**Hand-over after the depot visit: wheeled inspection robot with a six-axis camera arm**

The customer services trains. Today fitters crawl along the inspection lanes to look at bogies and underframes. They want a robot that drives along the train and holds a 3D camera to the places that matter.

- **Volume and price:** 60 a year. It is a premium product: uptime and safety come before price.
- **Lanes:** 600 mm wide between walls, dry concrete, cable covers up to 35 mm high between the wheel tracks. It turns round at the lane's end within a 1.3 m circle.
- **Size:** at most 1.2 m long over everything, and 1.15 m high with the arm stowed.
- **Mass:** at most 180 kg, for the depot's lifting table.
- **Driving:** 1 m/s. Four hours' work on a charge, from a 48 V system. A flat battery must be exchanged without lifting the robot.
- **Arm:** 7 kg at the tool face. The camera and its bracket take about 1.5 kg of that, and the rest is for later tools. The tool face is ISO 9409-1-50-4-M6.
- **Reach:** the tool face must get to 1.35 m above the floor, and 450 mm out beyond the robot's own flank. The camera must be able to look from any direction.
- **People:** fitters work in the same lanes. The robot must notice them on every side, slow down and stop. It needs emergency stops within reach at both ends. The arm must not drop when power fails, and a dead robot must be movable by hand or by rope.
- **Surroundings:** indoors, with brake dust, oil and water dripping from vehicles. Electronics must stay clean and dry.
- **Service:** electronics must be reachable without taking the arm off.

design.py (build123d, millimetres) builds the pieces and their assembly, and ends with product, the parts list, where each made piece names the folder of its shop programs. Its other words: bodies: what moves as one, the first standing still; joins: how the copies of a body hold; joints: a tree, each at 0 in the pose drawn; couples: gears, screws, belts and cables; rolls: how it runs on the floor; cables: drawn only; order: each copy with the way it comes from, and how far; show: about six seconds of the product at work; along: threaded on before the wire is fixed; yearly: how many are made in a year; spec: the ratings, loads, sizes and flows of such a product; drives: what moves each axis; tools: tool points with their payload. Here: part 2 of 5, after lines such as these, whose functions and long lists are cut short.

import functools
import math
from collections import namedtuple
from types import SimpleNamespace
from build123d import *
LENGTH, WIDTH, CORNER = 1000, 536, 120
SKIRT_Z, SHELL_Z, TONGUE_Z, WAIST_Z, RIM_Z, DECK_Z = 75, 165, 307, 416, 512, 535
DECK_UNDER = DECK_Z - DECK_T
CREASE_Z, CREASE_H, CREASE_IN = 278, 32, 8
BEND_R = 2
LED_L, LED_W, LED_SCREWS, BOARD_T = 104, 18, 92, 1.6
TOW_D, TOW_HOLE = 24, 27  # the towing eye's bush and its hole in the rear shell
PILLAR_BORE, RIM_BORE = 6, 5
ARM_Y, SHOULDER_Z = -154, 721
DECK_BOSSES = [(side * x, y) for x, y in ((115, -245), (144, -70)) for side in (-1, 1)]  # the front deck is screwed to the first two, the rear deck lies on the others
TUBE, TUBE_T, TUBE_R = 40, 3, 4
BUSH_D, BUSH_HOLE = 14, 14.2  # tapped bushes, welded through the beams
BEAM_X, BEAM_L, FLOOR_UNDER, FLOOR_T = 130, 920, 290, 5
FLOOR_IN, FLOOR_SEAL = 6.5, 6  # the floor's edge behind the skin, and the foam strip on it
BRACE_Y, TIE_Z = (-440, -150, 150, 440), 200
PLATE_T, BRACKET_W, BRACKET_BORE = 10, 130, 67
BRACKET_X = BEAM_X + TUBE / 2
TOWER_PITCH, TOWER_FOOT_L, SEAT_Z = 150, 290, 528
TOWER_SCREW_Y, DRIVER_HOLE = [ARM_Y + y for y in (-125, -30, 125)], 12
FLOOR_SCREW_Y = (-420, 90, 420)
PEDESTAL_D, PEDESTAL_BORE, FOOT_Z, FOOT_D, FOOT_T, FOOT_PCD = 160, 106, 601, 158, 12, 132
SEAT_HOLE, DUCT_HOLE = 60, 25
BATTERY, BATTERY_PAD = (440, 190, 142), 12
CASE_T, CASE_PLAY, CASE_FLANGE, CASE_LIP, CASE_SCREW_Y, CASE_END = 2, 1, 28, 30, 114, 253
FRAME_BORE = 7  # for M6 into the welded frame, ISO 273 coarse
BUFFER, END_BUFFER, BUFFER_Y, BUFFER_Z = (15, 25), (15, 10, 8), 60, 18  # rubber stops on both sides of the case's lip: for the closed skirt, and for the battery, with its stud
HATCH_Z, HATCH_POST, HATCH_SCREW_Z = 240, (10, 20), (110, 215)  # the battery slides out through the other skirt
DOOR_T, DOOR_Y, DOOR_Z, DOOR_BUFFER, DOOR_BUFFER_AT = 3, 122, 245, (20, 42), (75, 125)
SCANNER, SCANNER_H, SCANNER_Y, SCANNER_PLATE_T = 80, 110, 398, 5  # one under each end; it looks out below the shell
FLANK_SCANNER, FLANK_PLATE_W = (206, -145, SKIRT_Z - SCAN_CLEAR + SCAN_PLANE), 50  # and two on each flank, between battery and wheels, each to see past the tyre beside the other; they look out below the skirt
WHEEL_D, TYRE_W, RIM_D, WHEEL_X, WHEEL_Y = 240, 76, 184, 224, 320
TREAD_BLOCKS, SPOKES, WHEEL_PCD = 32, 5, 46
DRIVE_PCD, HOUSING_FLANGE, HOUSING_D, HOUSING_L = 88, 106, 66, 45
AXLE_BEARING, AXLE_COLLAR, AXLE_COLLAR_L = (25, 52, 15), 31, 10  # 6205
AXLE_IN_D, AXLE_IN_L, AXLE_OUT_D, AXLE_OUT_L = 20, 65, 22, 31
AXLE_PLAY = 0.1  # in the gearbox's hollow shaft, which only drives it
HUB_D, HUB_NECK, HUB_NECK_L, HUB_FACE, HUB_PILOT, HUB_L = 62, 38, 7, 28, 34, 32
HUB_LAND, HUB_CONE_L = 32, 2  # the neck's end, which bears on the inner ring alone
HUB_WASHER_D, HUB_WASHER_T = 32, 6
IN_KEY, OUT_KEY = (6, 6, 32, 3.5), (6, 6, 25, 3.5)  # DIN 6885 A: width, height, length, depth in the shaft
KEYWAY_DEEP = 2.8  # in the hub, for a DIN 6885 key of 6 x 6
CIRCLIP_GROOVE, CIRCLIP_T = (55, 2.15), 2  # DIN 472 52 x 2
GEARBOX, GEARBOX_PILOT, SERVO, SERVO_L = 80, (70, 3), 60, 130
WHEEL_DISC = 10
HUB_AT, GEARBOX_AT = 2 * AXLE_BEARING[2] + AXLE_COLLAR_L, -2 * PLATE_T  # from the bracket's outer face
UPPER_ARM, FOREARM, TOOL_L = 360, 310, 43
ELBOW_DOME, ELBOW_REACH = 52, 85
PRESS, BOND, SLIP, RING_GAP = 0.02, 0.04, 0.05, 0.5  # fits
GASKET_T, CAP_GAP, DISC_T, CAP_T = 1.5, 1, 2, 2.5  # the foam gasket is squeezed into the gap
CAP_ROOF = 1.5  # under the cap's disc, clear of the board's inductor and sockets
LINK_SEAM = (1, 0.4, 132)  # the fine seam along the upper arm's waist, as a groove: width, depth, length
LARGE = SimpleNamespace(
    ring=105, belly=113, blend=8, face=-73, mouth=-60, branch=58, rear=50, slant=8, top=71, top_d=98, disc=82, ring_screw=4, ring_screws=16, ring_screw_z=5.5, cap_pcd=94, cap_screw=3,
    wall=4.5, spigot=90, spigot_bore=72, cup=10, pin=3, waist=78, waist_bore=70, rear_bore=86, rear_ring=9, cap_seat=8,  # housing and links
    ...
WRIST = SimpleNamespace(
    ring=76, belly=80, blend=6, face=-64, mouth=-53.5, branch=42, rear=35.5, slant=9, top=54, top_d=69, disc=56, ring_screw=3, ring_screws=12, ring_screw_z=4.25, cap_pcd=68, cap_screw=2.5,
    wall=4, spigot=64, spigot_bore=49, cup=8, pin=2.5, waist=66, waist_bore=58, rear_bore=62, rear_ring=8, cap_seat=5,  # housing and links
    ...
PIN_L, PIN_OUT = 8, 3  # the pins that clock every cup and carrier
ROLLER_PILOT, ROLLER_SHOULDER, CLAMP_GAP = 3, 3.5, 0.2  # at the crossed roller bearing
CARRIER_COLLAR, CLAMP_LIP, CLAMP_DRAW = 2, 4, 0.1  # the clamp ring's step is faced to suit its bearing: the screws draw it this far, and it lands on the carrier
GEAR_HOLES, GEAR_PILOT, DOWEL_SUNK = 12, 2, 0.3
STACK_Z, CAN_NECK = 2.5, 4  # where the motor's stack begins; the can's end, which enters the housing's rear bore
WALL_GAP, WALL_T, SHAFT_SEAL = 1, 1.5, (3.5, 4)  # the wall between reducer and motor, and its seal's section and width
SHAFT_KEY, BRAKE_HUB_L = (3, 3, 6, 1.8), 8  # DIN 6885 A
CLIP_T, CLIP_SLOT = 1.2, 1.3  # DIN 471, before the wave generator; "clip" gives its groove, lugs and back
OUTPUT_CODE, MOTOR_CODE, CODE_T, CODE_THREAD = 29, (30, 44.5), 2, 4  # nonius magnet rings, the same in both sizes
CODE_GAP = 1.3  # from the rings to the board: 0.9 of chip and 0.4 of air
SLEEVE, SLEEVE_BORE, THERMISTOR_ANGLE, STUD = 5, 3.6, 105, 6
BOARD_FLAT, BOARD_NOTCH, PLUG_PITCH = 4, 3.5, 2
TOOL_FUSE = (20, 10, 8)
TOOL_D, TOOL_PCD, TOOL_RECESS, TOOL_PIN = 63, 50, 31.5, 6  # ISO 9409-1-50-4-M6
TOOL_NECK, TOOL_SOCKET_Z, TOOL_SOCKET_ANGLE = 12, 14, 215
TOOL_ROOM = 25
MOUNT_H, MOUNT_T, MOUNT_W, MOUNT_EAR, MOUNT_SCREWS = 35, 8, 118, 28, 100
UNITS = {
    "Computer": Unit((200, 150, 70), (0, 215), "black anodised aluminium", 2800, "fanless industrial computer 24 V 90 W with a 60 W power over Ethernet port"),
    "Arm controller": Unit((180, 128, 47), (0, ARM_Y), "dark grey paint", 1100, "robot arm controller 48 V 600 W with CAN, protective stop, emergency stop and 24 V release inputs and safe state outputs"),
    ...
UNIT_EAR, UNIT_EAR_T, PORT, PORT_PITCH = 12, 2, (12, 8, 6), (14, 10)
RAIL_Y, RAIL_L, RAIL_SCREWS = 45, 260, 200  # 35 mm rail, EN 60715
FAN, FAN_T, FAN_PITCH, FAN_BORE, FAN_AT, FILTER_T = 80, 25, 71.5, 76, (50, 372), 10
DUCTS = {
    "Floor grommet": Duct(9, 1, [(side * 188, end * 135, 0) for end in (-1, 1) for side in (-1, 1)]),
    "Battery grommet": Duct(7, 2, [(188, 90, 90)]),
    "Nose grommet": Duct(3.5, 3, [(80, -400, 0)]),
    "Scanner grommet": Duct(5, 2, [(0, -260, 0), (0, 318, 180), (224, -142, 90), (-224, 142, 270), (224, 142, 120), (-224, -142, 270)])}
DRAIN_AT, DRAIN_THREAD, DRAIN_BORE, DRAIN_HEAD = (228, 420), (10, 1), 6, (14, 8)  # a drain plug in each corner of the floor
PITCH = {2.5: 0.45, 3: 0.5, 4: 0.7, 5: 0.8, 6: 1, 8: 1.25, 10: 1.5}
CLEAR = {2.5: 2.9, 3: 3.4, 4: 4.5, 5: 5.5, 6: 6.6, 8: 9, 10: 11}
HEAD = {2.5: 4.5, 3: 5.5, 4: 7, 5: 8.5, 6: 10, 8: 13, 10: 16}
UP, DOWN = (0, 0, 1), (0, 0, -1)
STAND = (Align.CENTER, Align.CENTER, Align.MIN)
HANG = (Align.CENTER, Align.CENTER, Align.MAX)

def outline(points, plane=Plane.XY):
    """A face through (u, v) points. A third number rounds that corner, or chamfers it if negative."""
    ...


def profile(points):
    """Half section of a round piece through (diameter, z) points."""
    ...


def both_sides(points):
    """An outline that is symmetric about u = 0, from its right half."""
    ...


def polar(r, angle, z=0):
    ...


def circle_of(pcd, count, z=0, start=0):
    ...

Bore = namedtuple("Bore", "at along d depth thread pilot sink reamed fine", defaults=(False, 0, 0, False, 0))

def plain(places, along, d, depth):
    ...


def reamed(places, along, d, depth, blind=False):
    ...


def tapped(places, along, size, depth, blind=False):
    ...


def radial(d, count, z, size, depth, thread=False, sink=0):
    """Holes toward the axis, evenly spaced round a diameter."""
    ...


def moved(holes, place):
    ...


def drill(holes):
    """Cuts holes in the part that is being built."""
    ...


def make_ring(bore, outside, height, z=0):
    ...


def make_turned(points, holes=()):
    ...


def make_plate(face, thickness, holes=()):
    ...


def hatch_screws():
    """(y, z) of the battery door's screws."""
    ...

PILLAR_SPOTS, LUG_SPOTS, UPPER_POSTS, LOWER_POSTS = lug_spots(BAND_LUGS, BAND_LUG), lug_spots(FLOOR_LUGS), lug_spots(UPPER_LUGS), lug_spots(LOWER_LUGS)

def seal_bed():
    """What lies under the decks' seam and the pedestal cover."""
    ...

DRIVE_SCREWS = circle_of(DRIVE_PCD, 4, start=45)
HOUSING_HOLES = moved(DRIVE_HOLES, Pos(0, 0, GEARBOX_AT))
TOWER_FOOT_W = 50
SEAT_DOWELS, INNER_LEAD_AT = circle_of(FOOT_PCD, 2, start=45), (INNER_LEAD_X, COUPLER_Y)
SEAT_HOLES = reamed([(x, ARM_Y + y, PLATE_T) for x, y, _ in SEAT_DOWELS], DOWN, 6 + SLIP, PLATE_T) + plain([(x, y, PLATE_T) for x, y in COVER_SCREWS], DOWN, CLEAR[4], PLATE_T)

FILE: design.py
def seat_plate_flat():
    """Its two arms carry the seal under the decks' seam."""
    bed, pedestal = seal_bed(), [(x, ARM_Y + y) for x, y, _ in circle_of(FOOT_PCD, 4)]
    with BuildSketch() as flat:
        add(bed)
        with Locations((0, ARM_Y)):
            RectangleRounded(2 * BEAM_X + TOWER_FOOT_W + 6, TOWER_PITCH + TOWER_FOOT_W + 10, 10)
        for d, places in ((SEAT_HOLE, [(0, ARM_Y)]), (CLEAR[10], pedestal), (DUCT_HOLE, [INNER_LEAD_AT]), (DRIVER_HOLE, TOWER_SCREWS), (BUSH_HOLE, DECK_BOSSES)):
            with Locations(*places):
                Circle(d / 2, mode=Mode.SUBTRACT)
    return flat.sketch


def make_seat_plate():
    return make_plate(seat_plate_flat(), PLATE_T, SEAT_HOLES)


BOSS_H = DECK_UNDER - SEAT_Z + PLATE_T
BOSS_HOLES = tapped([(0, 0, BOSS_H)], DOWN, 5, BOSS_H)


def make_deck_boss():
    return make_plate(Circle(BUSH_D / 2), BOSS_H, BOSS_HOLES)


TOW_L = LENGTH / 2 + 1 - BRACE_Y[-1] - TUBE / 2
TOW_HOLES = tapped([(0, 0, TOW_L)], DOWN, 10, 22, blind=True)


def make_tow_bush():
    return make_plate(Circle(TOW_D / 2), TOW_L, TOW_HOLES)


SCANNER_SCREWS = [(side * 30, 25, 0) for side in (-1, 1)]


def make_scanner_plate():
    """About the scanner's middle; it reaches forward under the end brace."""
    with BuildSketch() as flat:
        add(outline(both_sides([(SCANNER / 2, SCANNER_Y - BRACE_Y[-1] - TUBE / 2 + TUBE_R, 3), (SCANNER / 2, SCANNER / 2, 3)])))
        with Locations(*SCANNER_SCREWS):
            Circle(CLEAR[5] / 2, mode=Mode.SUBTRACT)
    return make_plate(flat.sketch, SCANNER_PLATE_T)


def make_flank_scanner_plate():
    """About the scanner's middle; its edge is welded to the battery case's wall."""
    wall, back = -FLANK_SCANNER[1] - CASE_Y - CASE_T, SCANNER / 2
    with BuildSketch() as flat:
        add(outline([(wall, back - FLANK_PLATE_W), (wall, back), (-SCANNER / 2, back, 3), (-SCANNER / 2, back - FLANK_PLATE_W, 3)]))
        with Locations(*SCANNER_SCREWS):
            Circle(CLEAR[5] / 2, mode=Mode.SUBTRACT)
    return make_plate(flat.sketch, SCANNER_PLATE_T)


PEDESTAL_H, FOOT_PILOT = FOOT_Z - SEAT_Z, 3
PEDESTAL_PROFILE = [(PEDESTAL_BORE, 0, -1), (PEDESTAL_D, 0, -1), (PEDESTAL_D, PEDESTAL_H, -1), (PEDESTAL_BORE, PEDESTAL_H, -1)]
FOOT_SCREWS, FOOT_DOWELS = circle_of(FOOT_PCD, 4, start=45), circle_of(FOOT_PCD, 2)
PEDESTAL_HOLES = (tapped(circle_of(FOOT_PCD, 4), UP, 10, 24, blind=True) + tapped([(x, y, PEDESTAL_H) for x, y, _ in FOOT_SCREWS], DOWN, 8, 20, blind=True)
                  + reamed([(x, y, PEDESTAL_H) for x, y, _ in FOOT_DOWELS], DOWN, 6, 10, blind=True) + reamed(SEAT_DOWELS, UP, 6, 10, blind=True))


def make_pedestal():
    return make_turned(PEDESTAL_PROFILE, PEDESTAL_HOLES)


def unit_screws(unit):
    width, depth, _ = unit.size
    return [(x, end * (depth + UNIT_EAR) / 2) for end in (-1, 1) for x in ((-width / 2 + 8, width / 2 - 8) if width > 100 else (0,))]


UNIT_SPOTS = [(name, unit.at) for name, unit in UNITS.items()] + [("Wheel driver", (-UNITS["Wheel driver"].at[0], UNITS["Wheel driver"].at[1]))]
UNIT_SCREWS = [(x + u, y + v) for name, (x, y) in UNIT_SPOTS for u, v in unit_screws(UNITS[name])]
RAIL_SPOTS = [(k * RAIL_SCREWS / 2, RAIL_Y) for k in (-1, 1)]
FAN_SPOTS = [(side * FAN_AT[0], FAN_AT[1]) for side in (-1, 1)]
FAN_SCREWS, FILTER_SCREWS = ([(x + k * FAN_PITCH / 2, y + way * k * FAN_PITCH / 2) for x, y in FAN_SPOTS for k in (-1, 1)] for way in (1, -1))
TOWER_SCREWS, FLOOR_SCREWS = ([(side * BEAM_X, y) for side in (-1, 1) for y in row] for row in (TOWER_SCREW_Y, FLOOR_SCREW_Y))
DUCT_SPOTS, DRAIN_SPOTS = [at[:2] for duct in DUCTS.values() for at in duct.at], [(side * DRAIN_AT[0], end * DRAIN_AT[1]) for end in (-1, 1) for side in (-1, 1)]
FLOOR_HOLES = (tapped([(x, y, FLOOR_T) for x, y in LUG_SPOTS], DOWN, 5, FLOOR_T) + [Bore((x, y, FLOOR_T), DOWN, DRAIN_THREAD[0], FLOOR_T, True, fine=DRAIN_THREAD[1]) for x, y in DRAIN_SPOTS]
               + tapped([(x, y, FLOOR_T) for x, y in UNIT_SCREWS + RAIL_SPOTS + FAN_SCREWS + FILTER_SCREWS], DOWN, 4, FLOOR_T))


def floor_flat():
    with BuildSketch() as flat:
        RectangleRounded(WIDTH - 2 * FLOOR_IN, LENGTH - 2 * FLOOR_IN, CORNER - FLOOR_IN)
        for d, places in ((FRAME_BORE, TOWER_SCREWS + FLOOR_SCREWS), (PILLAR_BORE, PILLAR_SPOTS + UPPER_POSTS + LOWER_POSTS), (DUCT_HOLE, DUCT_SPOTS), (FAN_BORE, FAN_SPOTS)):
            with Locations(*places):
                Circle(d / 2, mode=Mode.SUBTRACT)
    return flat.sketch


def make_floor_plate():
    return make_plate(floor_flat(), FLOOR_T, FLOOR_HOLES)


def make_floor_seal():
    """At its free size; the shells squeeze it."""
    with BuildSketch() as flat:
        for inset, mode in ((FLOOR_IN - FLOOR_SEAL, Mode.ADD), (FLOOR_IN, Mode.SUBTRACT)):
            RectangleRounded(WIDTH - 2 * inset, LENGTH - 2 * inset, CORNER - inset, mode=mode)
    return make_plate(flat.sketch, FLOOR_T)


# The battery slides into its case from +x, up to the buffers on the lip; the door's buffers hold it there.
CASE_X, CASE_Y, CASE_H = BATTERY[0] / 2 + END_BUFFER[1], BATTERY[1] / 2 + CASE_PLAY + BEND_R, BATTERY[2] + BATTERY_PAD
CASE_Z, SKIRT_X = FLOOR_UNDER - TUBE - CASE_H, WIDTH / 2 - CREASE_IN  # the case's floor, inside; the skirt's outer face
CASE_SCREWS = [(side * BEAM_X, end * CASE_SCREW_Y, CASE_H - CASE_T) for side in (-1, 1) for end in (-1, 1)]
LIP_HOLES = plain([(-CASE_X, end * BUFFER_Y, BUFFER_Z) for end in (-1, 1)], (-1, 0, 0), CLEAR[4], CASE_T)


def buffer_holes(panel):
    return tapped([(0, 0, -panel)], DOWN, 4, 7.5)


def make_buffer(size, panel):
    d, length = size
    return make_turned([(0, -panel - length), (d, -panel - length, 2), (d, -panel), (0, -panel)], buffer_holes(panel))


def make_end_buffer():
    d, length, stud = END_BUFFER
    return make_turned([(0, -stud), (4, -stud, -0.5), (4, 0), (d, 0), (d, length, 2), (0, length)])


def make_battery_case():
    t, r, y, x = CASE_T, BEND_R, CASE_Y, CASE_X
    hat = both_sides([(y + t, -t, r + t), (y + t, CASE_H - t, r), (y + CASE_FLANGE, CASE_H - t), (y + CASE_FLANGE, CASE_H), (y, CASE_H, r + t), (y, 0, r)])
    lip = [(0, -t), (-x - t, -t, r + t), (-x - t, CASE_LIP), (-x, CASE_LIP), (-x, 0, r), (0, 0)]
    with BuildPart() as case:
        extrude(outline(hat, Plane.YZ.offset(CASE_END)), CASE_END + x - r - 2 * t, dir=(-1, 0, 0))
        extrude(outline(lip, Plane.XZ), y - r - 2 * t, both=True)
        drill(plain(CASE_SCREWS, UP, FRAME_BORE, t) + LIP_HOLES)
    return case.part


HATCH_POST_Z = (CASE_Z + 4, HATCH_Z)
HATCH_POST_HOLES = tapped([(HATCH_POST[0] / 2, 0, z) for z in HATCH_SCREW_Z], (-1, 0, 0), 5, HATCH_POST[0])


def make_hatch_post():
    low, high = HATCH_POST_Z
    return make_plate(Plane.XY.offset(low) * Rectangle(*HATCH_POST), high - low, HATCH_POST_HOLES)


DOOR_BUFFERS = [(end * DOOR_BUFFER_AT[0], DOOR_BUFFER_AT[1]) for end in (-1, 1)]


def make_battery_door():
    """Drawn flat, as (y, z)."""
    with BuildSketch() as flat:
        add(outline(both_sides([(DOOR_Y, SKIRT_Z, 4), (DOOR_Y, DOOR_Z, 4)])))
        for d, places in ((PILLAR_BORE, hatch_screws()), (CLEAR[4], DOOR_BUFFERS)):
            with Locations(*places):
                Circle(d / 2, mode=Mode.SUBTRACT)
    return make_plate(flat.sketch, DOOR_T)


def battery_pad_flat():
    return RectangleRounded(TUBE - 2 * TUBE_R, BATTERY[1] - 20, 3)


def make_battery_pad():
    return make_plate(battery_pad_flat(), BATTERY_PAD)


# ---------------------------------------------------------------- wheel drive: z runs outward from the bracket's outer face

def bearing_housing_profile(groove=True):
    bore, (floor, width) = AXLE_BEARING[1], CIRCLIP_GROOVE
    circlip = [(bore, HUB_AT + width), (floor, HUB_AT + width), (floor, HUB_AT), (bore, HUB_AT)] if groove else []
    pilot, floor = GEARBOX_PILOT[0], GEARBOX_AT + GEARBOX_PILOT[1] + 0.5
    return [(pilot, GEARBOX_AT, -0.5), (HOUSING_FLANGE, GEARBOX_AT, -1), (HOUSING_FLANGE, -PLATE_T, -0.5), (HOUSING_D, -PLATE_T, 0.4), (HOUSING_D, HOUSING_L, -1),
            (bore, HOUSING_L, -0.8), *circlip, (bore, 0), (bore - 7, 0), (bore - 7, floor, -0.5), (pilot, floor)]


def make_bearing_housing():
    """Its flange lies behind the bracket and centres the gearbox itself, so that the welded frame has no part in their alignment."""
    return make_turned(bearing_housing_profile(), HOUSING_HOLES)


AXLE_END = HUB_AT + AXLE_OUT_L
AXLE_KEYS = [(AXLE_IN_D, -AXLE_IN_L + 5 + IN_KEY[2] / 2, IN_KEY), (AXLE_OUT_D, HUB_AT + HUB_L / 2, OUT_KEY)]  # diameter, middle, key
AXLE_HOLES = tapped([(0, 0, AXLE_END)], DOWN, 10, 22, blind=True)


def axle_profile():
    seat, width = AXLE_BEARING[0] + PRESS / 2, AXLE_BEARING[2]
    return [(0, -AXLE_IN_L), (AXLE_IN_D - AXLE_PLAY, -AXLE_IN_L, -1), (AXLE_IN_D - AXLE_PLAY, 0, 1), (seat, 0, -0.8), (seat, width), (AXLE_COLLAR, width, -0.5), (AXLE_COLLAR, HUB_AT - width, -0.5),
            (seat, HUB_AT - width), (seat, HUB_AT - 1.5), (AXLE_OUT_D - PRESS, HUB_AT), (AXLE_OUT_D - PRESS, AXLE_END, -1), (0, AXLE_END)]


def key_seat(d, z, key):
    return Plane((d / 2 - key[3], 0, z), x_dir=UP, z_dir=(1, 0, 0))


def make_shaft(points, keys, holes=()):
    with BuildPart() as shaft:
        revolve(profile(points), Axis.Z)
        for d, z, key in keys:
            with BuildSketch(key_seat(d, z, key)):
                SlotOverall(key[2], key[0])
            extrude(amount=key[1], mode=Mode.SUBTRACT)
        drill(holes)
    return shaft.part


def make_axle():
    return make_shaft(axle_profile(), AXLE_KEYS, AXLE_HOLES)


HUB_WASHER_PROFILE = [(CLEAR[10], 0, -0.3), (HUB_WASHER_D, 0, -0.3), (HUB_WASHER_D, HUB_WASHER_T, -1), (CLEAR[10], HUB_WASHER_T, -0.5)]


def make_hub_washer():
    return make_turned(HUB_WASHER_PROFILE)


HUB_PROFILE = [(AXLE_OUT_D, 0, -0.5), (HUB_LAND, 0), (HUB_NECK, HUB_CONE_L), (HUB_NECK, HUB_NECK_L, 0.5), (HUB_D, HUB_NECK_L, -1), (HUB_D, HUB_FACE, -1),
               (HUB_PILOT - 0.1, HUB_FACE), (HUB_PILOT - 0.1, HUB_L, -0.8), (AXLE_OUT_D, HUB_L, -0.5)]
HUB_HOLES = tapped(circle_of(WHEEL_PCD, SPOKES, HUB_FACE, 180), DOWN, 6, HUB_FACE - HUB_NECK_L)
HUB_KEYWAY = AXLE_OUT_D / 2 + KEYWAY_DEEP


def make_hub():
    with BuildPart() as hub:
        revolve(profile(HUB_PROFILE), Axis.Z)
        Box(HUB_KEYWAY, OUT_KEY[0], HUB_L, align=(Align.MIN, Align.CENTER, Align.MIN), mode=Mode.SUBTRACT)
        drill(HUB_HOLES)
    return hub.part


WHEEL_MID = WHEEL_X - BRACKET_X - PLATE_T
WHEEL_BOLTS = plain(circle_of(WHEEL_PCD, SPOKES, HUB_AT + HUB_FACE + WHEEL_DISC, 180), DOWN, CLEAR[6], WHEEL_DISC)


def make_wheel_rim():
    seat, near, far = HUB_AT + HUB_FACE, WHEEL_MID - TYRE_W / 2 + 3, WHEEL_MID + TYRE_W / 2 - 3
    bed = RIM_D - 10
    with BuildPart() as rim:
        revolve(profile([(HUB_PILOT, seat), (HUB_D + 4, seat), (bed - 8, far - 14), (bed - 8, far - 2), (HUB_D + 4, seat + WHEEL_DISC), (HUB_PILOT, seat + WHEEL_DISC)]), Axis.Z)
        with BuildSketch():  # split spokes
            Circle(HUB_D / 2 + 3)
            with PolarLocations(0, SPOKES):
                for k in (-1, 1):
                    with Locations(Pos(0, k * 2) * Rot(0, 0, k * 11)):
                        Rectangle(RIM_D / 2, 8, align=(Align.MIN, Align.CENTER))
        extrude(amount=far, mode=Mode.INTERSECT)
        revolve(profile([(bed - 9, near), (RIM_D, near), (RIM_D, near + 4), (bed, near + 4), (bed, far - 4), (RIM_D, far - 4), (RIM_D, far, 1.5), (bed - 9, far, -2)]), Axis.Z)
        drill(WHEEL_BOLTS)
    return rim.part


def make_tyre():
    near, far, bed, groove = WHEEL_MID - TYRE_W / 2, WHEEL_MID + TYRE_W / 2, RIM_D - 10, 4
    with BuildPart() as tyre:
        revolve(profile([(bed, near + 7), (RIM_D, near + 7), (RIM_D, near + 3), (RIM_D + 14, near), (WHEEL_D, near, 13), (WHEEL_D, far, 13), (RIM_D + 14, far), (RIM_D, far - 3), (RIM_D, far - 7), (bed, far - 7)]), Axis.Z)
        for k in (-1, 1):
            with Locations((0, 0, WHEEL_MID + k * 11)):
                add(make_ring(WHEEL_D - 2 * groove, WHEEL_D + 2, 3, -1.5), mode=Mode.SUBTRACT)
            with PolarLocations(WHEEL_D / 2, TREAD_BLOCKS, start_angle=(2 + k) * 90 / TREAD_BLOCKS):
                with Locations(Location((0, 0, WHEEL_MID + k * 19), (k * 14, 0, 0))):
                    Box(2 * groove, 4, 40, mode=Mode.SUBTRACT)
    return tyre.part


GEARBOX_HOLES = tapped([(x, y, GEARBOX_AT) for x, y, _ in DRIVE_SCREWS], DOWN, 8, 14)
GEARBOX_MID = GEARBOX_AT - GEARBOX / 2


def make_gearbox():
    """Right-angle planetary gearbox with a hollow output; its motor lies toward +x."""
    floor = GEARBOX_AT - GEARBOX + 10
    with BuildPart() as case:
        with BuildSketch(Plane.XY.offset(GEARBOX_AT)):
            RectangleRounded(GEARBOX, GEARBOX, 6)
        extrude(amount=-GEARBOX)
        with Locations((0, 0, GEARBOX_AT)):
            Cylinder((GEARBOX_PILOT[0] - PRESS) / 2, GEARBOX_PILOT[1], align=STAND)
        with BuildSketch(Plane.YZ.offset(GEARBOX / 2)):
            with Locations((0, GEARBOX_MID)):
                RectangleRounded(SERVO + 2, SERVO + 2, 5)
        extrude(amount=12)
        revolve(profile([(0, floor), (35.6, floor), (35.6, GEARBOX_AT + 1), (29, GEARBOX_AT + 1), (29, 0), (0, 0)]), Axis.Z, mode=Mode.SUBTRACT)
        drill(GEARBOX_HOLES)
    return case.part


def make_gearbox_output():
    with BuildPart() as sleeve:
        add(make_ring(AXLE_IN_D, 35, GEARBOX - 9.4, GEARBOX_AT - GEARBOX + 10.2))
        Box(AXLE_IN_D / 2 + KEYWAY_DEEP, IN_KEY[0], 3 * GEARBOX, align=(Align.MIN, Align.CENTER, Align.CENTER), mode=Mode.SUBTRACT)
    return sleeve.part


SERVO_PORT = (GEARBOX / 2 + 60, 0, GEARBOX_MID - SERVO / 2 - 14)


def make_wheel_servo():
    start = GEARBOX / 2 + 12
    with BuildPart() as servo:
        with BuildSketch(Plane.YZ.offset(start)):
            with Locations((0, GEARBOX_MID)):
                Rectangle(SERVO, SERVO)
            chamfer(vertices(), 7)
        extrude(amount=SERVO_L - 24)
        with BuildSketch(Plane.YZ.offset(start + SERVO_L - 24)):  # encoder cover
            with Locations((0, GEARBOX_MID)):
                Circle(SERVO / 2 - 3)
        extrude(amount=24)
        with Locations(SERVO_PORT):
            Box(26, 22, 14, align=STAND)
    return servo.part


def make_circlip():
    outer = CIRCLIP_GROOVE[0] / 2
    with BuildPart() as clip:
        with BuildSketch():
            Circle(outer)
            with Locations((0, -1)):
                Circle(outer - 3.8, mode=Mode.SUBTRACT)
            with Locations(*[(k * 6.5, 4.2 - outer) for k in (-1, 1)]):
                Circle(3)
                Circle(1.25, mode=Mode.SUBTRACT)
            Rectangle(7.6, 2 * outer, align=(Align.CENTER, Align.MAX), mode=Mode.SUBTRACT)
        extrude(amount=CIRCLIP_T)
    return clip.part


def make_key(key):
    return make_plate(SlotOverall(key[2], key[0]), key[1])


# ---------------------------------------------------------------- arm: housings and links

def branch_of(j, reach=None):
    """The shoulder of a housing's branch; z points out along its spigot."""
    return Plane((reach or j.branch, 0, 0), x_dir=UP, z_dir=(1, 0, 0)).location


def rear_of(j, above=0):
    """The slanted seam between housing and cap."""
    slant = math.radians(j.slant)
    return Plane((0, 0, j.rear), x_dir=(math.cos(slant), 0, math.sin(slant)), z_dir=(-math.sin(slant), 0, math.cos(slant))).offset(above)


def spigot_profile(j):
    return [(0, 0), (j.spigot - SLIP, 0), (j.spigot - SLIP, j.cup - RING_GAP, -0.5), (0, j.cup - RING_GAP)]


def pin_spot(j, z=0):
    """In the rim of a cup, and in the shoulder that it meets."""
    return [((j.ring + j.spigot) / 4, 0, z)]


def spigot_holes(j):
    return (radial(j.spigot - SLIP, j.ring_screws, j.ring_screw_z, j.ring_screw, (j.spigot - j.spigot_bore) / 2 + 0.5, thread=True)
            + reamed(pin_spot(j), DOWN, j.pin + SLIP, PIN_OUT + 1, blind=True))


SUNK = 0.2  # a countersunk screw's head below its face


def countersink(size):
    return 2.24 * size + 2 * SUNK  # ISO 10642


def ring_holes(j):
    return radial(j.ring, j.ring_screws, j.ring_screw_z, CLEAR[j.ring_screw], (j.ring - j.spigot) / 2 + 0.5, sink=countersink(j.ring_screw))


def cup_holes(j):
    return ring_holes(j) + reamed(pin_spot(j), UP, j.pin, PIN_L - PIN_OUT + 0.5, blind=True)


def barrel_profile(j, wall=0, past=0):
    end = j.rear + j.belly / 2 * math.tan(math.radians(j.slant)) + 5
    return [(0, j.mouth - past), (j.ring + 2 - 2 * wall, j.mouth - past), (j.belly + 1 - 2 * wall, 5, 8 * j.belly), (j.belly - 2 - 2 * wall, end), (0, end)]


def flare_profile(j, wall=0):
    return [(0, -j.branch), (j.belly - 3 - 2 * wall, -j.branch), (j.ring - 2 * wall, 0), (0, 0)]


def on_branch(j, points):
    return branch_of(j) * make_turned(points)


def housing_room(j):
    """The cored room between the reducer's seat and the cap's flange."""
    inner = j.branch - j.wall
    with BuildPart() as room:
        revolve(profile(barrel_profile(j, j.wall)), Axis.Z)
        add(on_branch(j, [(0, -j.branch), (j.belly - 3 - 2 * j.wall, -j.branch), (j.ring - 2 * j.wall, inner - j.branch - 4), (j.spigot_bore - 1, inner - j.branch), (0, inner - j.branch)]))
        split(bisect_by=Plane.XY.offset(j.seat + j.seat_ring))
        split(bisect_by=rear_of(j, -j.rear_ring), keep=Keep.BOTTOM)
    return room.part


def flange_spots(j, z):
    return circle_of(j.flange_pcd, j.flange_screws, z, 180 / j.flange_screws)


def seat_pin(j, z=0):
    return [(-j.flange_pcd / 2, 0, j.seat + z)]


def seat_holes(j):
    return tapped(flange_spots(j, j.seat), UP, j.flange_screw, j.seat_ring) + reamed(seat_pin(j), UP, j.pin + SLIP, PIN_OUT + 1, blind=True)


def cap_spots(j, above=0):
    return [(x, y, j.rear + x * math.tan(math.radians(j.slant)) + above) for x, y, _ in circle_of(j.cap_pcd, 3)]


def rear_holes(j):
    over, *beside = cap_spots(j, 0.3)
    return tapped([over], DOWN, j.cap_screw, j.rear_ring + 1.5, blind=True) + tapped(beside, DOWN, j.cap_screw, j.rear_ring + 1)


def housing_body(j):
    """The barrel and its branch, blended."""
    with BuildPart() as body:
        revolve(profile(barrel_profile(j)), Axis.Z)
        add(on_branch(j, flare_profile(j)))
        fillet([e for e in body.edges() if e.geom_type not in (GeomType.CIRCLE, GeomType.LINE)], j.blend)
    return body.part


def make_housing(j):
    outside, room = housing_body(j), housing_room(j)
    with BuildPart() as housing:
        add([outside, on_branch(j, spigot_profile(j))])
        split(bisect_by=rear_of(j), keep=Keep.BOTTOM)
        add(room, mode=Mode.SUBTRACT)
        Cylinder(j.rear_bore / 2, j.top, align=STAND, mode=Mode.SUBTRACT)
        with Locations(branch_of(j)):
            Cylinder(j.spigot_bore / 2, j.branch, mode=Mode.SUBTRACT)
        revolve(profile([(0, j.mouth), (j.mouth_bore + 1, j.mouth), (j.mouth_bore, j.mouth + 0.5), (j.mouth_bore, j.seat), (j.body, j.seat, -0.5), (j.body, j.seat + j.seat_ring + 1), (0, j.seat + j.seat_ring + 1)]),
                Axis.Z, mode=Mode.SUBTRACT)
        drill(seat_holes(j) + rear_holes(j) + moved(spigot_holes(j), branch_of(j)))
    return housing.part


def make_large_housing():
    return make_housing(LARGE)


def make_wrist_housing():
    return make_housing(WRIST)


def cap_profile(j, wall=0):
    base, shoulder = j.rear - j.belly / 2 * math.tan(math.radians(j.slant)), j.top - (DISC_T + CAP_ROOF if wall else 0)
    return [(0, base - 2), (j.belly - 0.5 - 2 * wall, base - 2), (j.belly - 2 - 2 * wall, j.top - 13, 30), (j.top_d + 5 - 2 * wall, shoulder, 1.5 if wall else -2.5), (0, shoulder)]


def cap_foot(j):
    return CLEAR[j.cap_screw] + 2


def make_cap(j):
    boss, seat = HEAD[j.cap_screw] / 2 + 1.3, CAP_GAP + j.cap_seat
    with BuildPart() as room:
        revolve(profile(cap_profile(j, CAP_T)), Axis.Z)
        with Locations(*circle_of(j.cap_pcd, 3)):
            Cylinder(boss, j.top, align=STAND, mode=Mode.SUBTRACT)
    with BuildPart() as cap:
        revolve(profile(cap_profile(j)), Axis.Z)
        add(room.part, mode=Mode.SUBTRACT)
        split(bisect_by=rear_of(j, CAP_GAP))
        with Locations(*cap_spots(j)):  # feet that stop on the housing
            Cylinder(cap_foot(j) / 2, 4 * CAP_GAP)
        split(bisect_by=rear_of(j))
        with Locations((0, 0, j.top - DISC_T)):
            Cylinder(j.disc / 2 + 1, DISC_T, align=STAND, mode=Mode.SUBTRACT)
        with Locations(*cap_spots(j, seat)):
            Cylinder(HEAD[j.cap_screw] / 2 + 0.3, j.top, align=STAND, mode=Mode.SUBTRACT)
            Cylinder(CLEAR[j.cap_screw] / 2, 2 * seat, align=HANG, mode=Mode.SUBTRACT)
    return cap.part


def make_large_cap():
    return make_cap(LARGE)


def make_wrist_cap():
    return make_cap(WRIST)


def make_large_cap_disc():
    return make_plate(Circle(LARGE.disc / 2), DISC_T)


def make_wrist_cap_disc():
    return make_plate(Circle(WRIST.disc / 2), DISC_T)


def gasket_flat(j):
    with BuildSketch() as flat:
        Circle(j.belly / 2 - 0.8)
        Circle(j.rear_bore / 2 - 0.8, mode=Mode.SUBTRACT)
        with Locations(*[(x / math.cos(math.radians(j.slant)), y) for x, y, _ in cap_spots(j)]):
            Circle(cap_foot(j) / 2, mode=Mode.SUBTRACT)
    return flat.sketch


def make_large_gasket():
    return make_plate(gasket_flat(LARGE), GASKET_T)


def make_wrist_gasket():
    return make_plate(gasket_flat(WRIST), GASKET_T)


UPPER_TUBE, FOREARM_TUBE = UPPER_ARM - 2 * LARGE.branch, FOREARM - ELBOW_REACH - WRIST.branch


def far_cup(j, length):
    """The forearm's faces the other way round."""
    return Pos(0, 0, length) * Rot(180, 0, 180 * (j is WRIST))


def link_end(j, waist, bore):
    """A cup and its flare to the waist: outside, and inside."""
    neck = j.cup + (j.ring - waist) * 1.3
    return [(j.ring, 0, -0.5), (j.ring, j.cup + 5, 15), (waist, neck + 3, 30)], [(bore, neck), (j.spigot - 2, j.cup), (j.spigot, j.cup, 0.5), (j.spigot, 0, -0.5)]


def link_profile(j, length):
    """A waisted tube, from the large cup at the joint that drives it to the cup for joint j."""
    (outside, inside), (far_outside, far_inside) = (link_end(end, j.waist, j.waist_bore) for end in (LARGE, j))
    other = lambda points: [(d, length - z, *size) for d, z, *size in points[::-1]]
    return outside + other(far_outside) + other(far_inside) + inside


def link_holes(j, length):
    return cup_holes(LARGE) + moved(cup_holes(j), far_cup(j, length))

def make_upper_arm():
    width, depth, length = LINK_SEAM
    with BuildPart() as link:
        revolve(profile(link_profile(LARGE, UPPER_TUBE)), Axis.Z)
        with BuildSketch(Plane((LARGE.waist / 2, 0, UPPER_TUBE / 2), x_dir=UP, z_dir=(1, 0, 0))):
            SlotOverall(length, width)
        extrude(amount=-depth, mode=Mode.SUBTRACT)
        drill(link_holes(LARGE, UPPER_TUBE))
    return link.part


def make_forearm():
    return make_turned(link_profile(WRIST, FOREARM_TUBE), link_holes(WRIST, FOREARM_TUBE))


ELBOW_IN, ELBOW_OUT = ELBOW_ENDS = Pos(0, 0, LARGE.branch), branch_of(LARGE, ELBOW_REACH)
ELBOW_HOLES = [hole for end in ELBOW_ENDS for hole in moved(spigot_holes(LARGE), end)]


def elbow_body(wall=0):
    """The elbow without its spigots, or the room inside it."""
    d, root = LARGE.ring - 2 * wall, LARGE.ring - 10 - 2 * wall
    tip = [(d, -wall - 4), (LARGE.spigot_bore - 1, -wall), (0, -wall)] if wall else [(d, 0), (0, 0)]
    with BuildPart() as body:
        revolve(profile([(0, wall - ELBOW_DOME), (d, wall - ELBOW_DOME, 48 - wall)] + [(across, LARGE.branch + z) for across, z in tip]), Axis.Z)
        add(ELBOW_OUT * make_turned([(0, -ELBOW_REACH), (root, -ELBOW_REACH), (root, 40 - ELBOW_REACH, 60)] + tip))
    return body.part


def make_elbow():
    outside, room, spigot = elbow_body(), elbow_body(LARGE.wall), make_turned(spigot_profile(LARGE))
    with BuildPart() as elbow:
        add([outside, *[end * spigot for end in ELBOW_ENDS]])
        add(room, mode=Mode.SUBTRACT)
        with Locations(*ELBOW_ENDS):
            Cylinder(LARGE.spigot_bore / 2, 3 * LARGE.cup, mode=Mode.SUBTRACT)
        drill(ELBOW_HOLES)
    return elbow.part


FOOT_H = SHOULDER_Z + LARGE.face - FOOT_Z
FOOT_HOLES = (plain([(x, y, FOOT_T) for x, y, _ in FOOT_SCREWS], DOWN, CLEAR[8], FOOT_T) + reamed([(x, y, FOOT_T) for x, y, _ in FOOT_DOWELS], DOWN, 6.05, FOOT_T)
              + moved(spigot_holes(LARGE), Pos(0, 0, FOOT_H)))


def foot_profile():
    j, pilot = LARGE, PEDESTAL_BORE - 0.1
    return [(j.spigot_bore, -FOOT_PILOT, -1), (pilot, -FOOT_PILOT, -0.8), (pilot, 0), (FOOT_D, 0, -0.5), (FOOT_D, FOOT_T, -1), (j.ring, FOOT_T, 5), (j.ring, FOOT_H),
            (j.spigot - SLIP, FOOT_H), (j.spigot - SLIP, FOOT_H + j.cup - RING_GAP, -0.5), (j.spigot_bore, FOOT_H + j.cup - RING_GAP)]


def make_foot():
    return make_turned(foot_profile(), FOOT_HOLES)


TOOL_SCREWS = circle_of(TOOL_PCD, 4, TOOL_L, 45)
TOOL_SOCKET = Bore(polar(WRIST.ring / 2, TOOL_SOCKET_ANGLE, TOOL_SOCKET_Z), polar(-1, TOOL_SOCKET_ANGLE), 8, (WRIST.ring - WRIST.spigot_bore) / 2 + 0.5, True, fine=1)
TOOL_HOLES = (tapped(TOOL_SCREWS, DOWN, 6, 11, blind=True) + reamed([(TOOL_PCD / 2, 0, TOOL_L)], DOWN, TOOL_PIN, 7, blind=True) + moved(spigot_holes(WRIST), Rot(0, 180, 0)) + [TOOL_SOCKET])


def tool_flange_profile():
    j, end = WRIST, RING_GAP - WRIST.cup
    return [(j.spigot_bore, end), (j.spigot - SLIP, end, -0.5), (j.spigot - SLIP, 0), (j.ring, 0, -0.5), (j.ring, TOOL_L - TOOL_NECK, 5), (TOOL_D, TOOL_L - TOOL_NECK), (TOOL_D, TOOL_L, -0.5),
            (TOOL_RECESS, TOOL_L, -0.5), (TOOL_RECESS, TOOL_L - 6), (20, TOOL_L - 6), (20, TOOL_ROOM), (j.spigot_bore, TOOL_ROOM, 2)]


def make_tool_flange():
    return make_turned(tool_flange_profile(), TOOL_HOLES)


# ---------------------------------------------------------------- arm: inside a joint

# The output flange and the hub clamp the crossed roller bearing's inner ring, and the hub carries the flexspline and the cable tube.
# The carrier holds the outer ring; tie screws clamp circular spline, motor can and bearing shield to it.
# The reducer's grease is shut in by the lip seal at the output, by the seal plate with its shaft seal on the wave generator's hub, and by the sealed tube bearings.

for size in (LARGE, WRIST):
    size.roller_top, size.hub_z = size.roller_z + size.roller[2], size.roller_z + ROLLER_PILOT + CLAMP_GAP
    size.flange_z = size.roller_z + size.clamp_step + CLAMP_DRAW
    size.boss_top, size.gear_top, size.stack_top = size.boss_z + size.boss_t, size.gear_z + size.gear_w, STACK_Z + size.stack_l
    size.wall_z, size.seal_d = size.gear_top + WALL_GAP, size.cam_hub + 2 * SHAFT_SEAL[0]
    size.nose_z, size.cam_z, size.cam_top = size.gear_z - 3, size.gear_z + 0.5, size.gear_top + size.cam_hub_l
    size.bearing_z, size.brake_top, size.board_z = size.shield_end - size.bearing[2], size.shield_end + size.brake_l, size.shield_end + size.standoff
    size.code_top = size.board_z - CODE_GAP
    size.tube_end = size.code_top - 1
    size.tube_bearing_z = size.tube_end - CODE_THREAD - 2 - size.tube_bearing[2]


def out_spots(j, z):
    """Between the flexspline's screws, where no dowel stands."""
    return [at for k, at in enumerate(circle_of(j.out_pcd, j.boss_screws, z, 180 / j.boss_screws)) if k % (j.boss_screws // j.dowels)]


def dowel_spots(j, z):
    """The dowels pass through the flexspline's boss, the hub and the output flange."""
    return circle_of(j.dowel_pcd, j.dowels, z, 180 / j.boss_screws)


def boss_spots(j, z):
    return circle_of(j.boss_pcd, j.boss_screws, z)


def output_flange_profile(j):
    floor, back, (bore, outside, _) = j.face + j.cup, j.mouth - RING_GAP, j.roller
    shoulder, end = bore + 2 * ROLLER_SHOULDER, j.roller_z + ROLLER_PILOT
    return [(j.spigot, j.face, -0.5), (j.ring, j.face, -0.5), (j.ring, back, -0.5), (j.web, back, 0.5), (j.web, j.web_z, -0.5), (outside - 10, j.web_z, 3), (shoulder, j.roller_z), (bore - PRESS, j.roller_z),
            (bore - PRESS, end, -0.5), (j.out_bore, end, -0.5), (j.out_bore, floor, -0.5), (j.spigot, floor, 1)]


def output_flange_holes(j):
    floor = j.face + j.cup
    web = j.roller_z + ROLLER_PILOT - floor
    return plain(out_spots(j, floor), UP, CLEAR[j.out_screw], web) + reamed(dowel_spots(j, floor), UP, j.dowel + SLIP, web) + moved(cup_holes(j), Pos(0, 0, j.face))


def make_large_output_flange():
    return make_turned(output_flange_profile(LARGE), output_flange_holes(LARGE))


def make_wrist_output_flange():
    return make_turned(output_flange_profile(WRIST), output_flange_holes(WRIST))


def output_hub_profile(j):
    pilot, shoulder = j.roller[0] - PRESS, j.roller[0] + 2 * ROLLER_SHOULDER
    return [(j.boss_bore, j.hub_z, -0.4), (pilot, j.hub_z, -0.5), (pilot, j.roller_top), (shoulder, j.roller_top, -0.3), (shoulder, j.boss_z, -0.3), (j.boss_bore, j.boss_z)]


def output_hub_holes(j):
    height = j.boss_z - j.hub_z
    return tapped(out_spots(j, j.hub_z), UP, j.out_screw, height) + reamed(dowel_spots(j, j.hub_z), UP, j.dowel - PRESS, height) + tapped(boss_spots(j, j.boss_z), DOWN, j.boss_screw, height)


def make_large_output_hub():
    return make_turned(output_hub_profile(LARGE), output_hub_holes(LARGE))


def make_wrist_output_hub():
    return make_turned(output_hub_profile(WRIST), output_hub_holes(WRIST))


def tie_spots(j, z):
    """The motor's leads take the place of the one at 180 degrees."""
    return circle_of(j.tie_pcd, GEAR_HOLES, z, 180)[1:]


def carrier_profile(j):
    foot, collar, body, top = j.roller_z + CLAMP_GAP, j.roller[1] + 2 * CARRIER_COLLAR - SLIP, j.body - PRESS, j.gear_z + GEAR_PILOT
    return [(j.roller[1], foot, -0.4), (collar, foot, -0.5), (collar, j.flange_z), (j.flange, j.flange_z, -0.3), (j.flange, j.seat, -0.3), (body, j.seat), (body, top, -0.3),
            (j.gear + PRESS, top, -0.3), (j.gear + PRESS, j.gear_z), (j.body_bore, j.gear_z, -0.3), (j.body_bore, j.roller_top), (j.roller[1], j.roller_top)]


def carrier_holes(j):
    reach, flange = j.lengths["tie"] - j.shield_end + j.gear_z + 2 * PITCH[j.tie_screw], j.seat - j.flange_z
    return plain(flange_spots(j, j.flange_z), UP, CLEAR[j.flange_screw], flange) + tapped(tie_spots(j, j.gear_z), DOWN, j.tie_screw, reach, blind=True) + reamed(seat_pin(j), DOWN, j.pin, flange)


def make_large_carrier():
    return make_turned(carrier_profile(LARGE), carrier_holes(LARGE))


def make_wrist_carrier():
    return make_turned(carrier_profile(WRIST), carrier_holes(WRIST))


def clamp_ring_profile(j):
    """Its lip shuts the bearing's split outer ring; its step, round the carrier's collar, makes it half as high as the bearing is wide, or more."""
    bore, collar, low, top = j.roller[1] - 2 * CLAMP_LIP, j.roller[1] + 2 * CARRIER_COLLAR + SLIP, j.roller_z - j.clamp_t, j.roller_z + j.clamp_step
    return [(bore, low, -0.3), (j.flange, low, -0.3), (j.flange, top, -0.3), (collar, top, -0.4), (collar, j.roller_z, 0.6), (bore, j.roller_z, -0.3)]


def clamp_ring_holes(j):
    return plain(flange_spots(j, j.roller_z - j.clamp_t), UP, CLEAR[j.flange_screw], j.clamp_t + j.clamp_step)


def clamp_ring_counterbores(j):
    return [hole._replace(d=HEAD[j.flange_screw] + 0.5, depth=j.flange_sunk) for hole in clamp_ring_holes(j) if j.flange_sunk]


def make_large_clamp_ring():
    return make_turned(clamp_ring_profile(LARGE), clamp_ring_holes(LARGE) + clamp_ring_counterbores(LARGE))


def make_wrist_clamp_ring():
    return make_turned(clamp_ring_profile(WRIST), clamp_ring_holes(WRIST))


def cable_tube_profile(j):
    """Pressed into the hub, it centres the flexspline, bears the rotor shaft, and carries the output's encoder ring on a thread at its end."""
    head, seat, tube = j.out_bore - 1, j.boss_bore, j.tube_bearing[0] - PRESS
    return [(j.tube_bore, j.hub_z - 2, 0.8), (head, j.hub_z - 2, -0.3), (head, j.hub_z), (seat + 1.5 * PRESS, j.hub_z), (seat + 1.5 * PRESS, j.boss_z - 1), (seat - PRESS, j.boss_z), (seat - PRESS, j.boss_top, -0.3),
            (tube, j.boss_top), (tube, j.tube_end, -0.4), (j.tube_bore, j.tube_end, -0.3)]


def tube_thread(j, male=True):
    return [{"male": male, "d": j.tube_bearing[0], "pitch": j.tube_pitch, "from": [0, 0, j.tube_end], "to": [0, 0, j.tube_end - CODE_THREAD - 1.5 * male]}]


def make_large_cable_tube():
    return make_turned(cable_tube_profile(LARGE))


def make_wrist_cable_tube():
    return make_turned(cable_tube_profile(WRIST))


def rotor_shaft_profile(j):
    """A tube bearing is bonded into the recess at each end with retaining compound."""
    seat, rotor, (_, recess, width), hub_end, end = j.bearing[0], j.rotor_bore - BOND, j.tube_bearing, j.shield_end + BRAKE_HUB_L, j.code_top - CODE_T
    recess, shoulder, foot, collar = recess + BOND / 2, j.cam_hub - 1, STACK_Z - 0.5, j.stack_top + 0.5
    return [(recess, j.nose_z, -0.3), (j.nose + PRESS, j.nose_z, -0.5), (j.nose + PRESS, j.cam_top), (shoulder, j.cam_top, -0.3), (shoulder, foot),
            (rotor, foot, -0.3), (rotor, collar), (j.rotor_bore + 3, collar), (j.rotor_bore + 3, collar + 2, -0.3),
            (seat + 2, collar + 2), (seat + 2, j.bearing_z), (seat + PRESS / 2, j.bearing_z), (seat + PRESS / 2, j.shield_end, -0.3), (seat - 1 - PRESS, j.shield_end), (seat - 1 - PRESS, hub_end),
            (seat - 2 - BOND, hub_end), (seat - 2 - BOND, end, -0.3), (recess, end, -0.3), (recess, j.tube_bearing_z), (j.bore + 2, j.tube_bearing_z), (j.bore, j.tube_bearing_z - 1),
            (j.bore, j.nose_z + width + 1), (j.bore + 2, j.nose_z + width), (recess, j.nose_z + width)]


def shaft_keys(j):
    """For the wave generator and for the brake."""
    return [(j.nose, j.cam_top - 1 - SHAFT_KEY[2] / 2, SHAFT_KEY), (j.bearing[0] - 1, j.shield_end + BRAKE_HUB_L / 2, SHAFT_KEY)]


def make_rotor_shaft(j):
    with BuildPart() as shaft:
        add(make_shaft(rotor_shaft_profile(j), shaft_keys(j)))
        with BuildSketch(Plane.XY.offset(j.cam_z)):
            Circle(j.nose)
            Circle(j.clip[0] / 2, mode=Mode.SUBTRACT)
        extrude(amount=-CLIP_SLOT, mode=Mode.SUBTRACT)
    return shaft.part


def make_large_rotor_shaft():
    return make_rotor_shaft(LARGE)


def make_wrist_rotor_shaft():
    return make_rotor_shaft(WRIST)


def board_spots(j, z):
    return circle_of(j.tie_pcd, 4, z, 45)


def motor_can_profile(j):
    foot, neck, recess, outside, bore = j.gear_top - GEAR_PILOT, j.can_end - CAN_NECK, j.wall_z + WALL_T, j.body - 0.2, j.stator + BOND
    return [(j.gear + PRESS, foot, -0.3), (outside, foot), (outside, neck - 1), (j.gear, neck), (j.gear, j.can_end, -0.3), (bore, j.can_end, -0.3), (bore, STACK_Z), (j.stator - 2, STACK_Z),
            (j.stator - 2, recess), (bore, recess), (bore, j.gear_top, -0.3), (j.gear + PRESS, j.gear_top)]


def motor_can_holes(j):
    """For the tie screws, and for the tips of the standoffs."""
    return plain(tie_spots(j, j.can_end), DOWN, j.tie_hole, j.can_end - j.gear_top) + [Bore(at, DOWN, j.small_screw + 0.2, 3, pilot=3) for at in board_spots(j, j.can_end)]


def make_large_motor_can():
    return make_turned(motor_can_profile(LARGE), motor_can_holes(LARGE))


def make_wrist_motor_can():
    return make_turned(motor_can_profile(WRIST), motor_can_holes(WRIST))


def seal_plate_profile(j):
    """The wall between reducer and motor. It is bonded into the can, and the circular spline shuts its rim in; the shaft seal is pressed into its boss, up to a lip."""
    foot, rim, top, seat, boss, lip = j.gear_top + 0.1, j.flex + 2.5, j.wall_z + WALL_T, j.wall_z + SHAFT_SEAL[1], j.seal_d + 2 * WALL_T, j.cam_hub + 2
    return [(rim, foot), (j.stator, foot), (j.stator, top, -0.3), (boss, top, 0.5), (boss, seat + 1, -0.3), (lip, seat + 1, -0.3), (lip, seat), (j.seal_d, seat), (j.seal_d, j.wall_z, -0.4), (rim, j.wall_z)]


def make_large_seal_plate():
    return make_turned(seal_plate_profile(LARGE))


def make_wrist_seal_plate():
    return make_turned(seal_plate_profile(WRIST))


def shield_profile(j):
    """The brake clamps the rotor bearing's outer ring against the lip."""
    lip, front, outer = j.bearing_z - 1.5, j.can_end - j.pilot, j.bearing[1]
    nose = [(outer + 4, lip, -0.3), (outer + 4, front)] * (lip < front)
    return [(outer - 3, lip), *nose, (j.stator, front, -0.4), (j.stator, j.can_end), (j.gear, j.can_end, -0.3), (j.gear, j.shield_end, -0.3), (outer, j.shield_end, -0.3), (outer, j.bearing_z), (outer - 3, j.bearing_z)]


def brake_spots(j, z):
    return circle_of(j.brake_pcd, 3, z)


def sleeve_spots(j, z):
    return [polar(j.lead_r, angle, z) for angle in (*j.lead_angles, THERMISTOR_ANGLE)]


def shield_holes(j):
    rim, middle = j.shield_end - j.can_end, j.shield_end - j.can_end + j.pilot
    return (plain(tie_spots(j, j.shield_end), DOWN, j.tie_hole, middle) + plain(sleeve_spots(j, j.shield_end), DOWN, SLEEVE, middle)
            + tapped(brake_spots(j, j.shield_end), DOWN, j.small_screw, middle) + tapped(board_spots(j, j.shield_end), DOWN, j.small_screw, rim))


def make_large_bearing_shield():
    return make_turned(shield_profile(LARGE), shield_holes(LARGE))


def make_wrist_bearing_shield():
    return make_turned(shield_profile(WRIST), shield_holes(WRIST))


Plug = namedtuple("Plug", "x y facing ways")  # a keyed socket on top of the board: the middle of its mouth, and the angle that this faces


def board_plugs(j):
    r, near, side = j.board / 2, j.tube_bore / 2 + 4, polar(j.lead_r, THERMISTOR_ANGLE)[0]
    plugs = {"motor": Plug(3 - r, 0, 180, j.motor_ways), "brake": Plug(0, 6 - r, 270, 2), "thermistor": Plug(side, r - 7, 90, 2),
             "branch power": Plug(r - 7, 2.5 + j.bus_ways * PLUG_PITCH / 2, 0, j.bus_ways), "branch CAN": Plug(r - 7, -6, 0, 3),
             "axis power": Plug(0, near, 270, j.bus_ways), "axis CAN": Plug(0, -near, 90, 3)}
    return plugs | {"wrist power": Plug(near, 0, 180, WRIST.bus_ways)} if j is LARGE else plugs


def board_holes(j):
    return plain(board_spots(j, BOARD_T), DOWN, j.small_screw + 0.2, BOARD_T) + plain([(0, 0, BOARD_T)], DOWN, j.tube_bore + 2, BOARD_T)


def board_flat(j):
    """The bus passes the flat; the leads of brake and thermistor lie in the notches."""
    r, plugs = j.board / 2, board_plugs(j)
    with BuildSketch() as flat:
        Circle(r)
        with Locations((r - BOARD_FLAT, 0)):
            Rectangle(r, j.board, align=(Align.MIN, Align.CENTER), mode=Mode.SUBTRACT)
        with Locations((0, -r), (plugs["thermistor"].x, r - 1)):
            Circle(BOARD_NOTCH, mode=Mode.SUBTRACT)
    return flat.sketch


def make_large_joint_board():
    return make_plate(board_flat(LARGE), BOARD_T, board_holes(LARGE))


def make_wrist_joint_board():
    return make_plate(board_flat(WRIST), BOARD_T, board_holes(WRIST))


# Bought: the reducer's three parts, without their teeth, the motor's three, brake, bearings, seals and encoder rings.

def make_circular_spline(j):
    return make_turned([(j.flex + 0.6, j.gear_z), (j.gear, j.gear_z, -0.4), (j.gear, j.gear_top, -0.4), (j.flex + 0.6, j.gear_top)], plain(circle_of(j.gear_pcd, GEAR_HOLES, j.gear_z), UP, j.gear_hole, j.gear_w))


def flexspline_holes(j):
    return plain(boss_spots(j, j.boss_top), DOWN, CLEAR[j.boss_screw], j.boss_t)


def make_flexspline(j):
    t, floor, top = j.flex_t, j.boss_z + 1, j.boss_top
    return make_turned([(j.boss_bore, j.boss_z, -0.3), (j.boss, j.boss_z), (j.boss, floor), (j.flex, floor, 1 + t), (j.flex, j.gear_top), (j.flex - 2 * t, j.gear_top), (j.flex - 2 * t, floor + t, 1),
                        (j.boss, floor + t), (j.boss, top), (j.boss_bore, top)], flexspline_holes(j) + reamed(dowel_spots(j, top), DOWN, j.dowel + PRESS, j.boss_t))


def make_keyed(points):
    """A hub with a keyway for the rotor shaft's keys; the first point is on its bore."""
    with BuildPart() as hub:
        revolve(profile(points), Axis.Z)
        Box(points[0][0] / 2 + 1.4, SHAFT_KEY[0], UPPER_ARM, align=(Align.MIN, Align.CENTER, Align.CENTER), mode=Mode.SUBTRACT)
    return hub.part


def make_wave_generator(j):
    race, low, high = j.flex - 2 * j.flex_t - 0.6, j.cam_z, j.gear_top - 0.5
    return make_keyed([(j.nose, low), (race, low, -0.3), (race, high, -0.3), (j.cam_hub, high), (j.cam_hub, j.cam_top, -0.5), (j.nose, j.cam_top, -0.3)])


def make_reducer_circlip(j):
    groove, lug, back = j.clip
    with BuildPart() as clip:
        with BuildSketch(Plane.XY.offset(j.cam_z)):
            with Locations((0, 0.2 * back)):
                Circle(groove / 2 + 0.8 * back)
            Rectangle(11.6, groove, align=(Align.CENTER, Align.MAX))
            Circle(groove / 2 + lug, mode=Mode.INTERSECT)
            Circle(groove / 2, mode=Mode.SUBTRACT)
            Rectangle(3.6, groove, align=(Align.CENTER, Align.MAX), mode=Mode.SUBTRACT)
            with Locations(*[(side * 3.8, -math.sqrt((groove / 2 + lug - 2) ** 2 - 3.8 ** 2)) for side in (-1, 1)]):
                Circle(1, mode=Mode.SUBTRACT)
        extrude(amount=-CLIP_T)
    return clip.part


def make_roller_inner_ring(j):
    (bore, _, width), p, h = j.roller, j.roller_pcd, j.roller_d * 0.707
    c, edge = width / 2, -0.05 * width
    return make_turned([(bore, 0, edge), (p - 0.5, 0), (p - 0.5, c - h), (p, c - h), (p + 2 * h, c), (p, c + h), (p - 0.5, c + h), (p - 0.5, width), (bore, width, edge)])


def make_roller_outer_ring(j):
    """With the rollers' track, and the seam where it is split."""
    (_, outside, width), land, h = j.roller, j.roller_pcd + 0.5, j.roller_d * 0.707
    c, edge, seam = width / 2, -0.05 * width, 0.02 * width
    return make_turned([(land, 0), (outside, 0, edge), (outside, c - seam), (outside - 0.8, c - seam), (outside - 0.8, c + seam), (outside, c + seam), (outside, width, edge), (land, width),
                        (land, c + h), (land + 2 * h, c), (land, c - h)])


def make_stator(j):
    with BuildPart() as stack:
        add(make_ring(j.stator_bore, j.stator, j.stack_l, STACK_Z))
        with Locations((0, 0, STACK_Z)), PolarLocations(j.stator_bore / 2, 18):
            Box(2.4, 1.2, j.stack_l, align=STAND, mode=Mode.SUBTRACT)
    return stack.part


def make_windings(j):
    inner, outer = j.stator_bore + 2.6, j.stator - 2 * j.rim
    with BuildPart() as windings:
        for z, way in ((STACK_Z, -1), (j.stack_top, 1)):
            revolve(profile([(inner, z), (outer, z), (outer, z + way * j.winding, -0.5), (inner, z + way * j.winding, -1.2)]), Axis.Z)
    return windings.part


def make_rotor(j):
    outer = j.stator_bore - 1.2
    with BuildPart() as rotor:
        add(make_ring(j.rotor_bore, outer, j.stack_l + 1, STACK_Z - 0.5))
        with Locations((0, 0, STACK_Z - 0.5)), PolarLocations(outer / 2, 20):
            Box(4, 0.5, j.stack_l + 1, align=STAND, mode=Mode.SUBTRACT)
    return rotor.part


def make_lead_sleeve():
    return make_ring(SLEEVE_BORE, SLEEVE - BOND, 4, -4)


def brake_holes(j):
    sunk = j.small_screw + SUNK
    return plain(brake_spots(j, j.brake_top - sunk), DOWN, CLEAR[j.small_screw], j.brake_l - sunk)


def make_brake(j):
    z, hub, room = j.shield_end, j.bearing[0] + 4.6, j.brake_pcd - 4.4
    return make_turned([(hub, z), (j.brake, z), (j.brake, j.brake_top, -0.5), (hub, j.brake_top), (hub, z + 3.4), (room, z + 3.4), (room, z + 1.5), (hub, z + 1.5)],
                       brake_holes(j) + plain([h.at for h in brake_holes(j)], UP, HEAD[j.small_screw] + 1, j.brake_l))


def make_brake_disc(j):
    z, bore, hub, disc = j.shield_end, j.bearing[0] - 1, j.bearing[0] + 4, j.brake_pcd - 5
    return make_keyed([(bore, z), (bore + 3, z), (hub, z + 1.7), (disc, z + 1.7), (disc, z + 3.2), (hub, z + 3.2), (hub, z + BRAKE_HUB_L), (bore, z + BRAKE_HUB_L)])


def make_motor_code_ring(j):
    (inner, outer), bore, foot, under = MOTOR_CODE, j.bearing[0] - 2, j.shield_end + BRAKE_HUB_L, j.code_top - CODE_T
    return make_turned([(bore, foot), (bore + 5, foot), (bore + 5, under - 1.5), (outer, under - 1.5), (outer, j.code_top), (inner, j.code_top), (inner, under - 0.5), (bore, under - 0.5)])


def make_output_code_ring(j):
    """Its lip stops on the end of the cable tube."""
    thread, foot, under = j.tube_bearing[0], j.tube_end - CODE_THREAD, j.code_top - CODE_T + 0.5
    return make_turned([(thread, foot), (thread + 4, foot), (thread + 4, under), (OUTPUT_CODE, under), (OUTPUT_CODE, j.code_top), (j.tube_bore, j.code_top, 0.5), (j.tube_bore, j.tube_end), (thread, j.tube_end)])


def make_lip_seal(j):
    z, bore = j.mouth - RING_GAP, j.web - 1  # it is stretched onto the flange, and its lip presses on the housing
    return make_turned([(bore, z, -0.5), (j.web + 2.4, z), (j.web + 2.4, z + 1), (j.mouth_bore + 0.6, z + 2), (j.mouth_bore + 0.6, z + 2.5), (bore, z + 2.5)])


def make_shaft_seal(j):
    """At its free size. Its lip faces the grease, and presses on the wave generator's hub."""
    d, outside, z, top = j.cam_hub, j.seal_d + 0.2, j.wall_z, j.wall_z + SHAFT_SEAL[1]
    return make_turned([(outside, z), (outside, top, -0.4), (d + 0.8, top), (d + 0.8, top - 1.2), (d - 0.6, z + 1), (d + 0.6, z + 0.3), (d + 2.2, z + 0.3), (d + 3, top - 1.2), (outside - 2.2, top - 1.2), (outside - 2.2, z)])


def raceway(size, gap):
    """Where a bearing's rings meet; the thin ones show their groove."""
    bore, outside, width = size
    d, groove = bore + 0.32 * (outside - bore) + 2 * gap, 0.8 * (size != AXLE_BEARING)
    return [(d, 0.3 * width + gap), (d - groove, 0.3 * width + gap), (d - groove, 0.7 * width - gap), (d, 0.7 * width - gap)] if groove else [(d, width / 2)]


def make_inner_ring(size):
    (bore, _, width), race = size, raceway(size, 0)
    return make_turned([(bore, 0), (race[0][0], 0), *race, (race[0][0], width), (bore, width)])


def make_outer_ring(size):
    """With the balls and seals."""
    bore, outside, width = size
    land, race = outside - 0.3 * (outside - bore), raceway(size, 0.05)
    return make_turned([(land, 0), (outside, 0, -0.3), (outside, width, -0.3), (land, width), (land, width - 0.3), (race[0][0], width - 0.3), *race[::-1], (race[0][0], 0.3), (land, 0.3)])


def standoff_holes(j):
    return tapped([(0, 0, j.standoff)], DOWN, j.small_screw, 6)


def make_standoff(j):
    with BuildPart() as standoff:
        with BuildSketch():
            RegularPolygon(j.small_screw / 2 + 1.25, 6, major_radius=False)
        extrude(amount=j.standoff)
        Cylinder(j.small_screw / 2, STUD, align=HANG)
        drill(standoff_holes(j))
    return standoff.part


def make_tool_fuse():
    with BuildPart() as holder:
        Box(*TOOL_FUSE, align=HANG)
        fillet(holder.edges().filter_by(Axis.Z), 2)
    return holder.part


# ---------------------------------------------------------------- camera

MOUNT_SPOTS = [(k * MOUNT_SCREWS / 2, 0) for k in (-1, 1)]
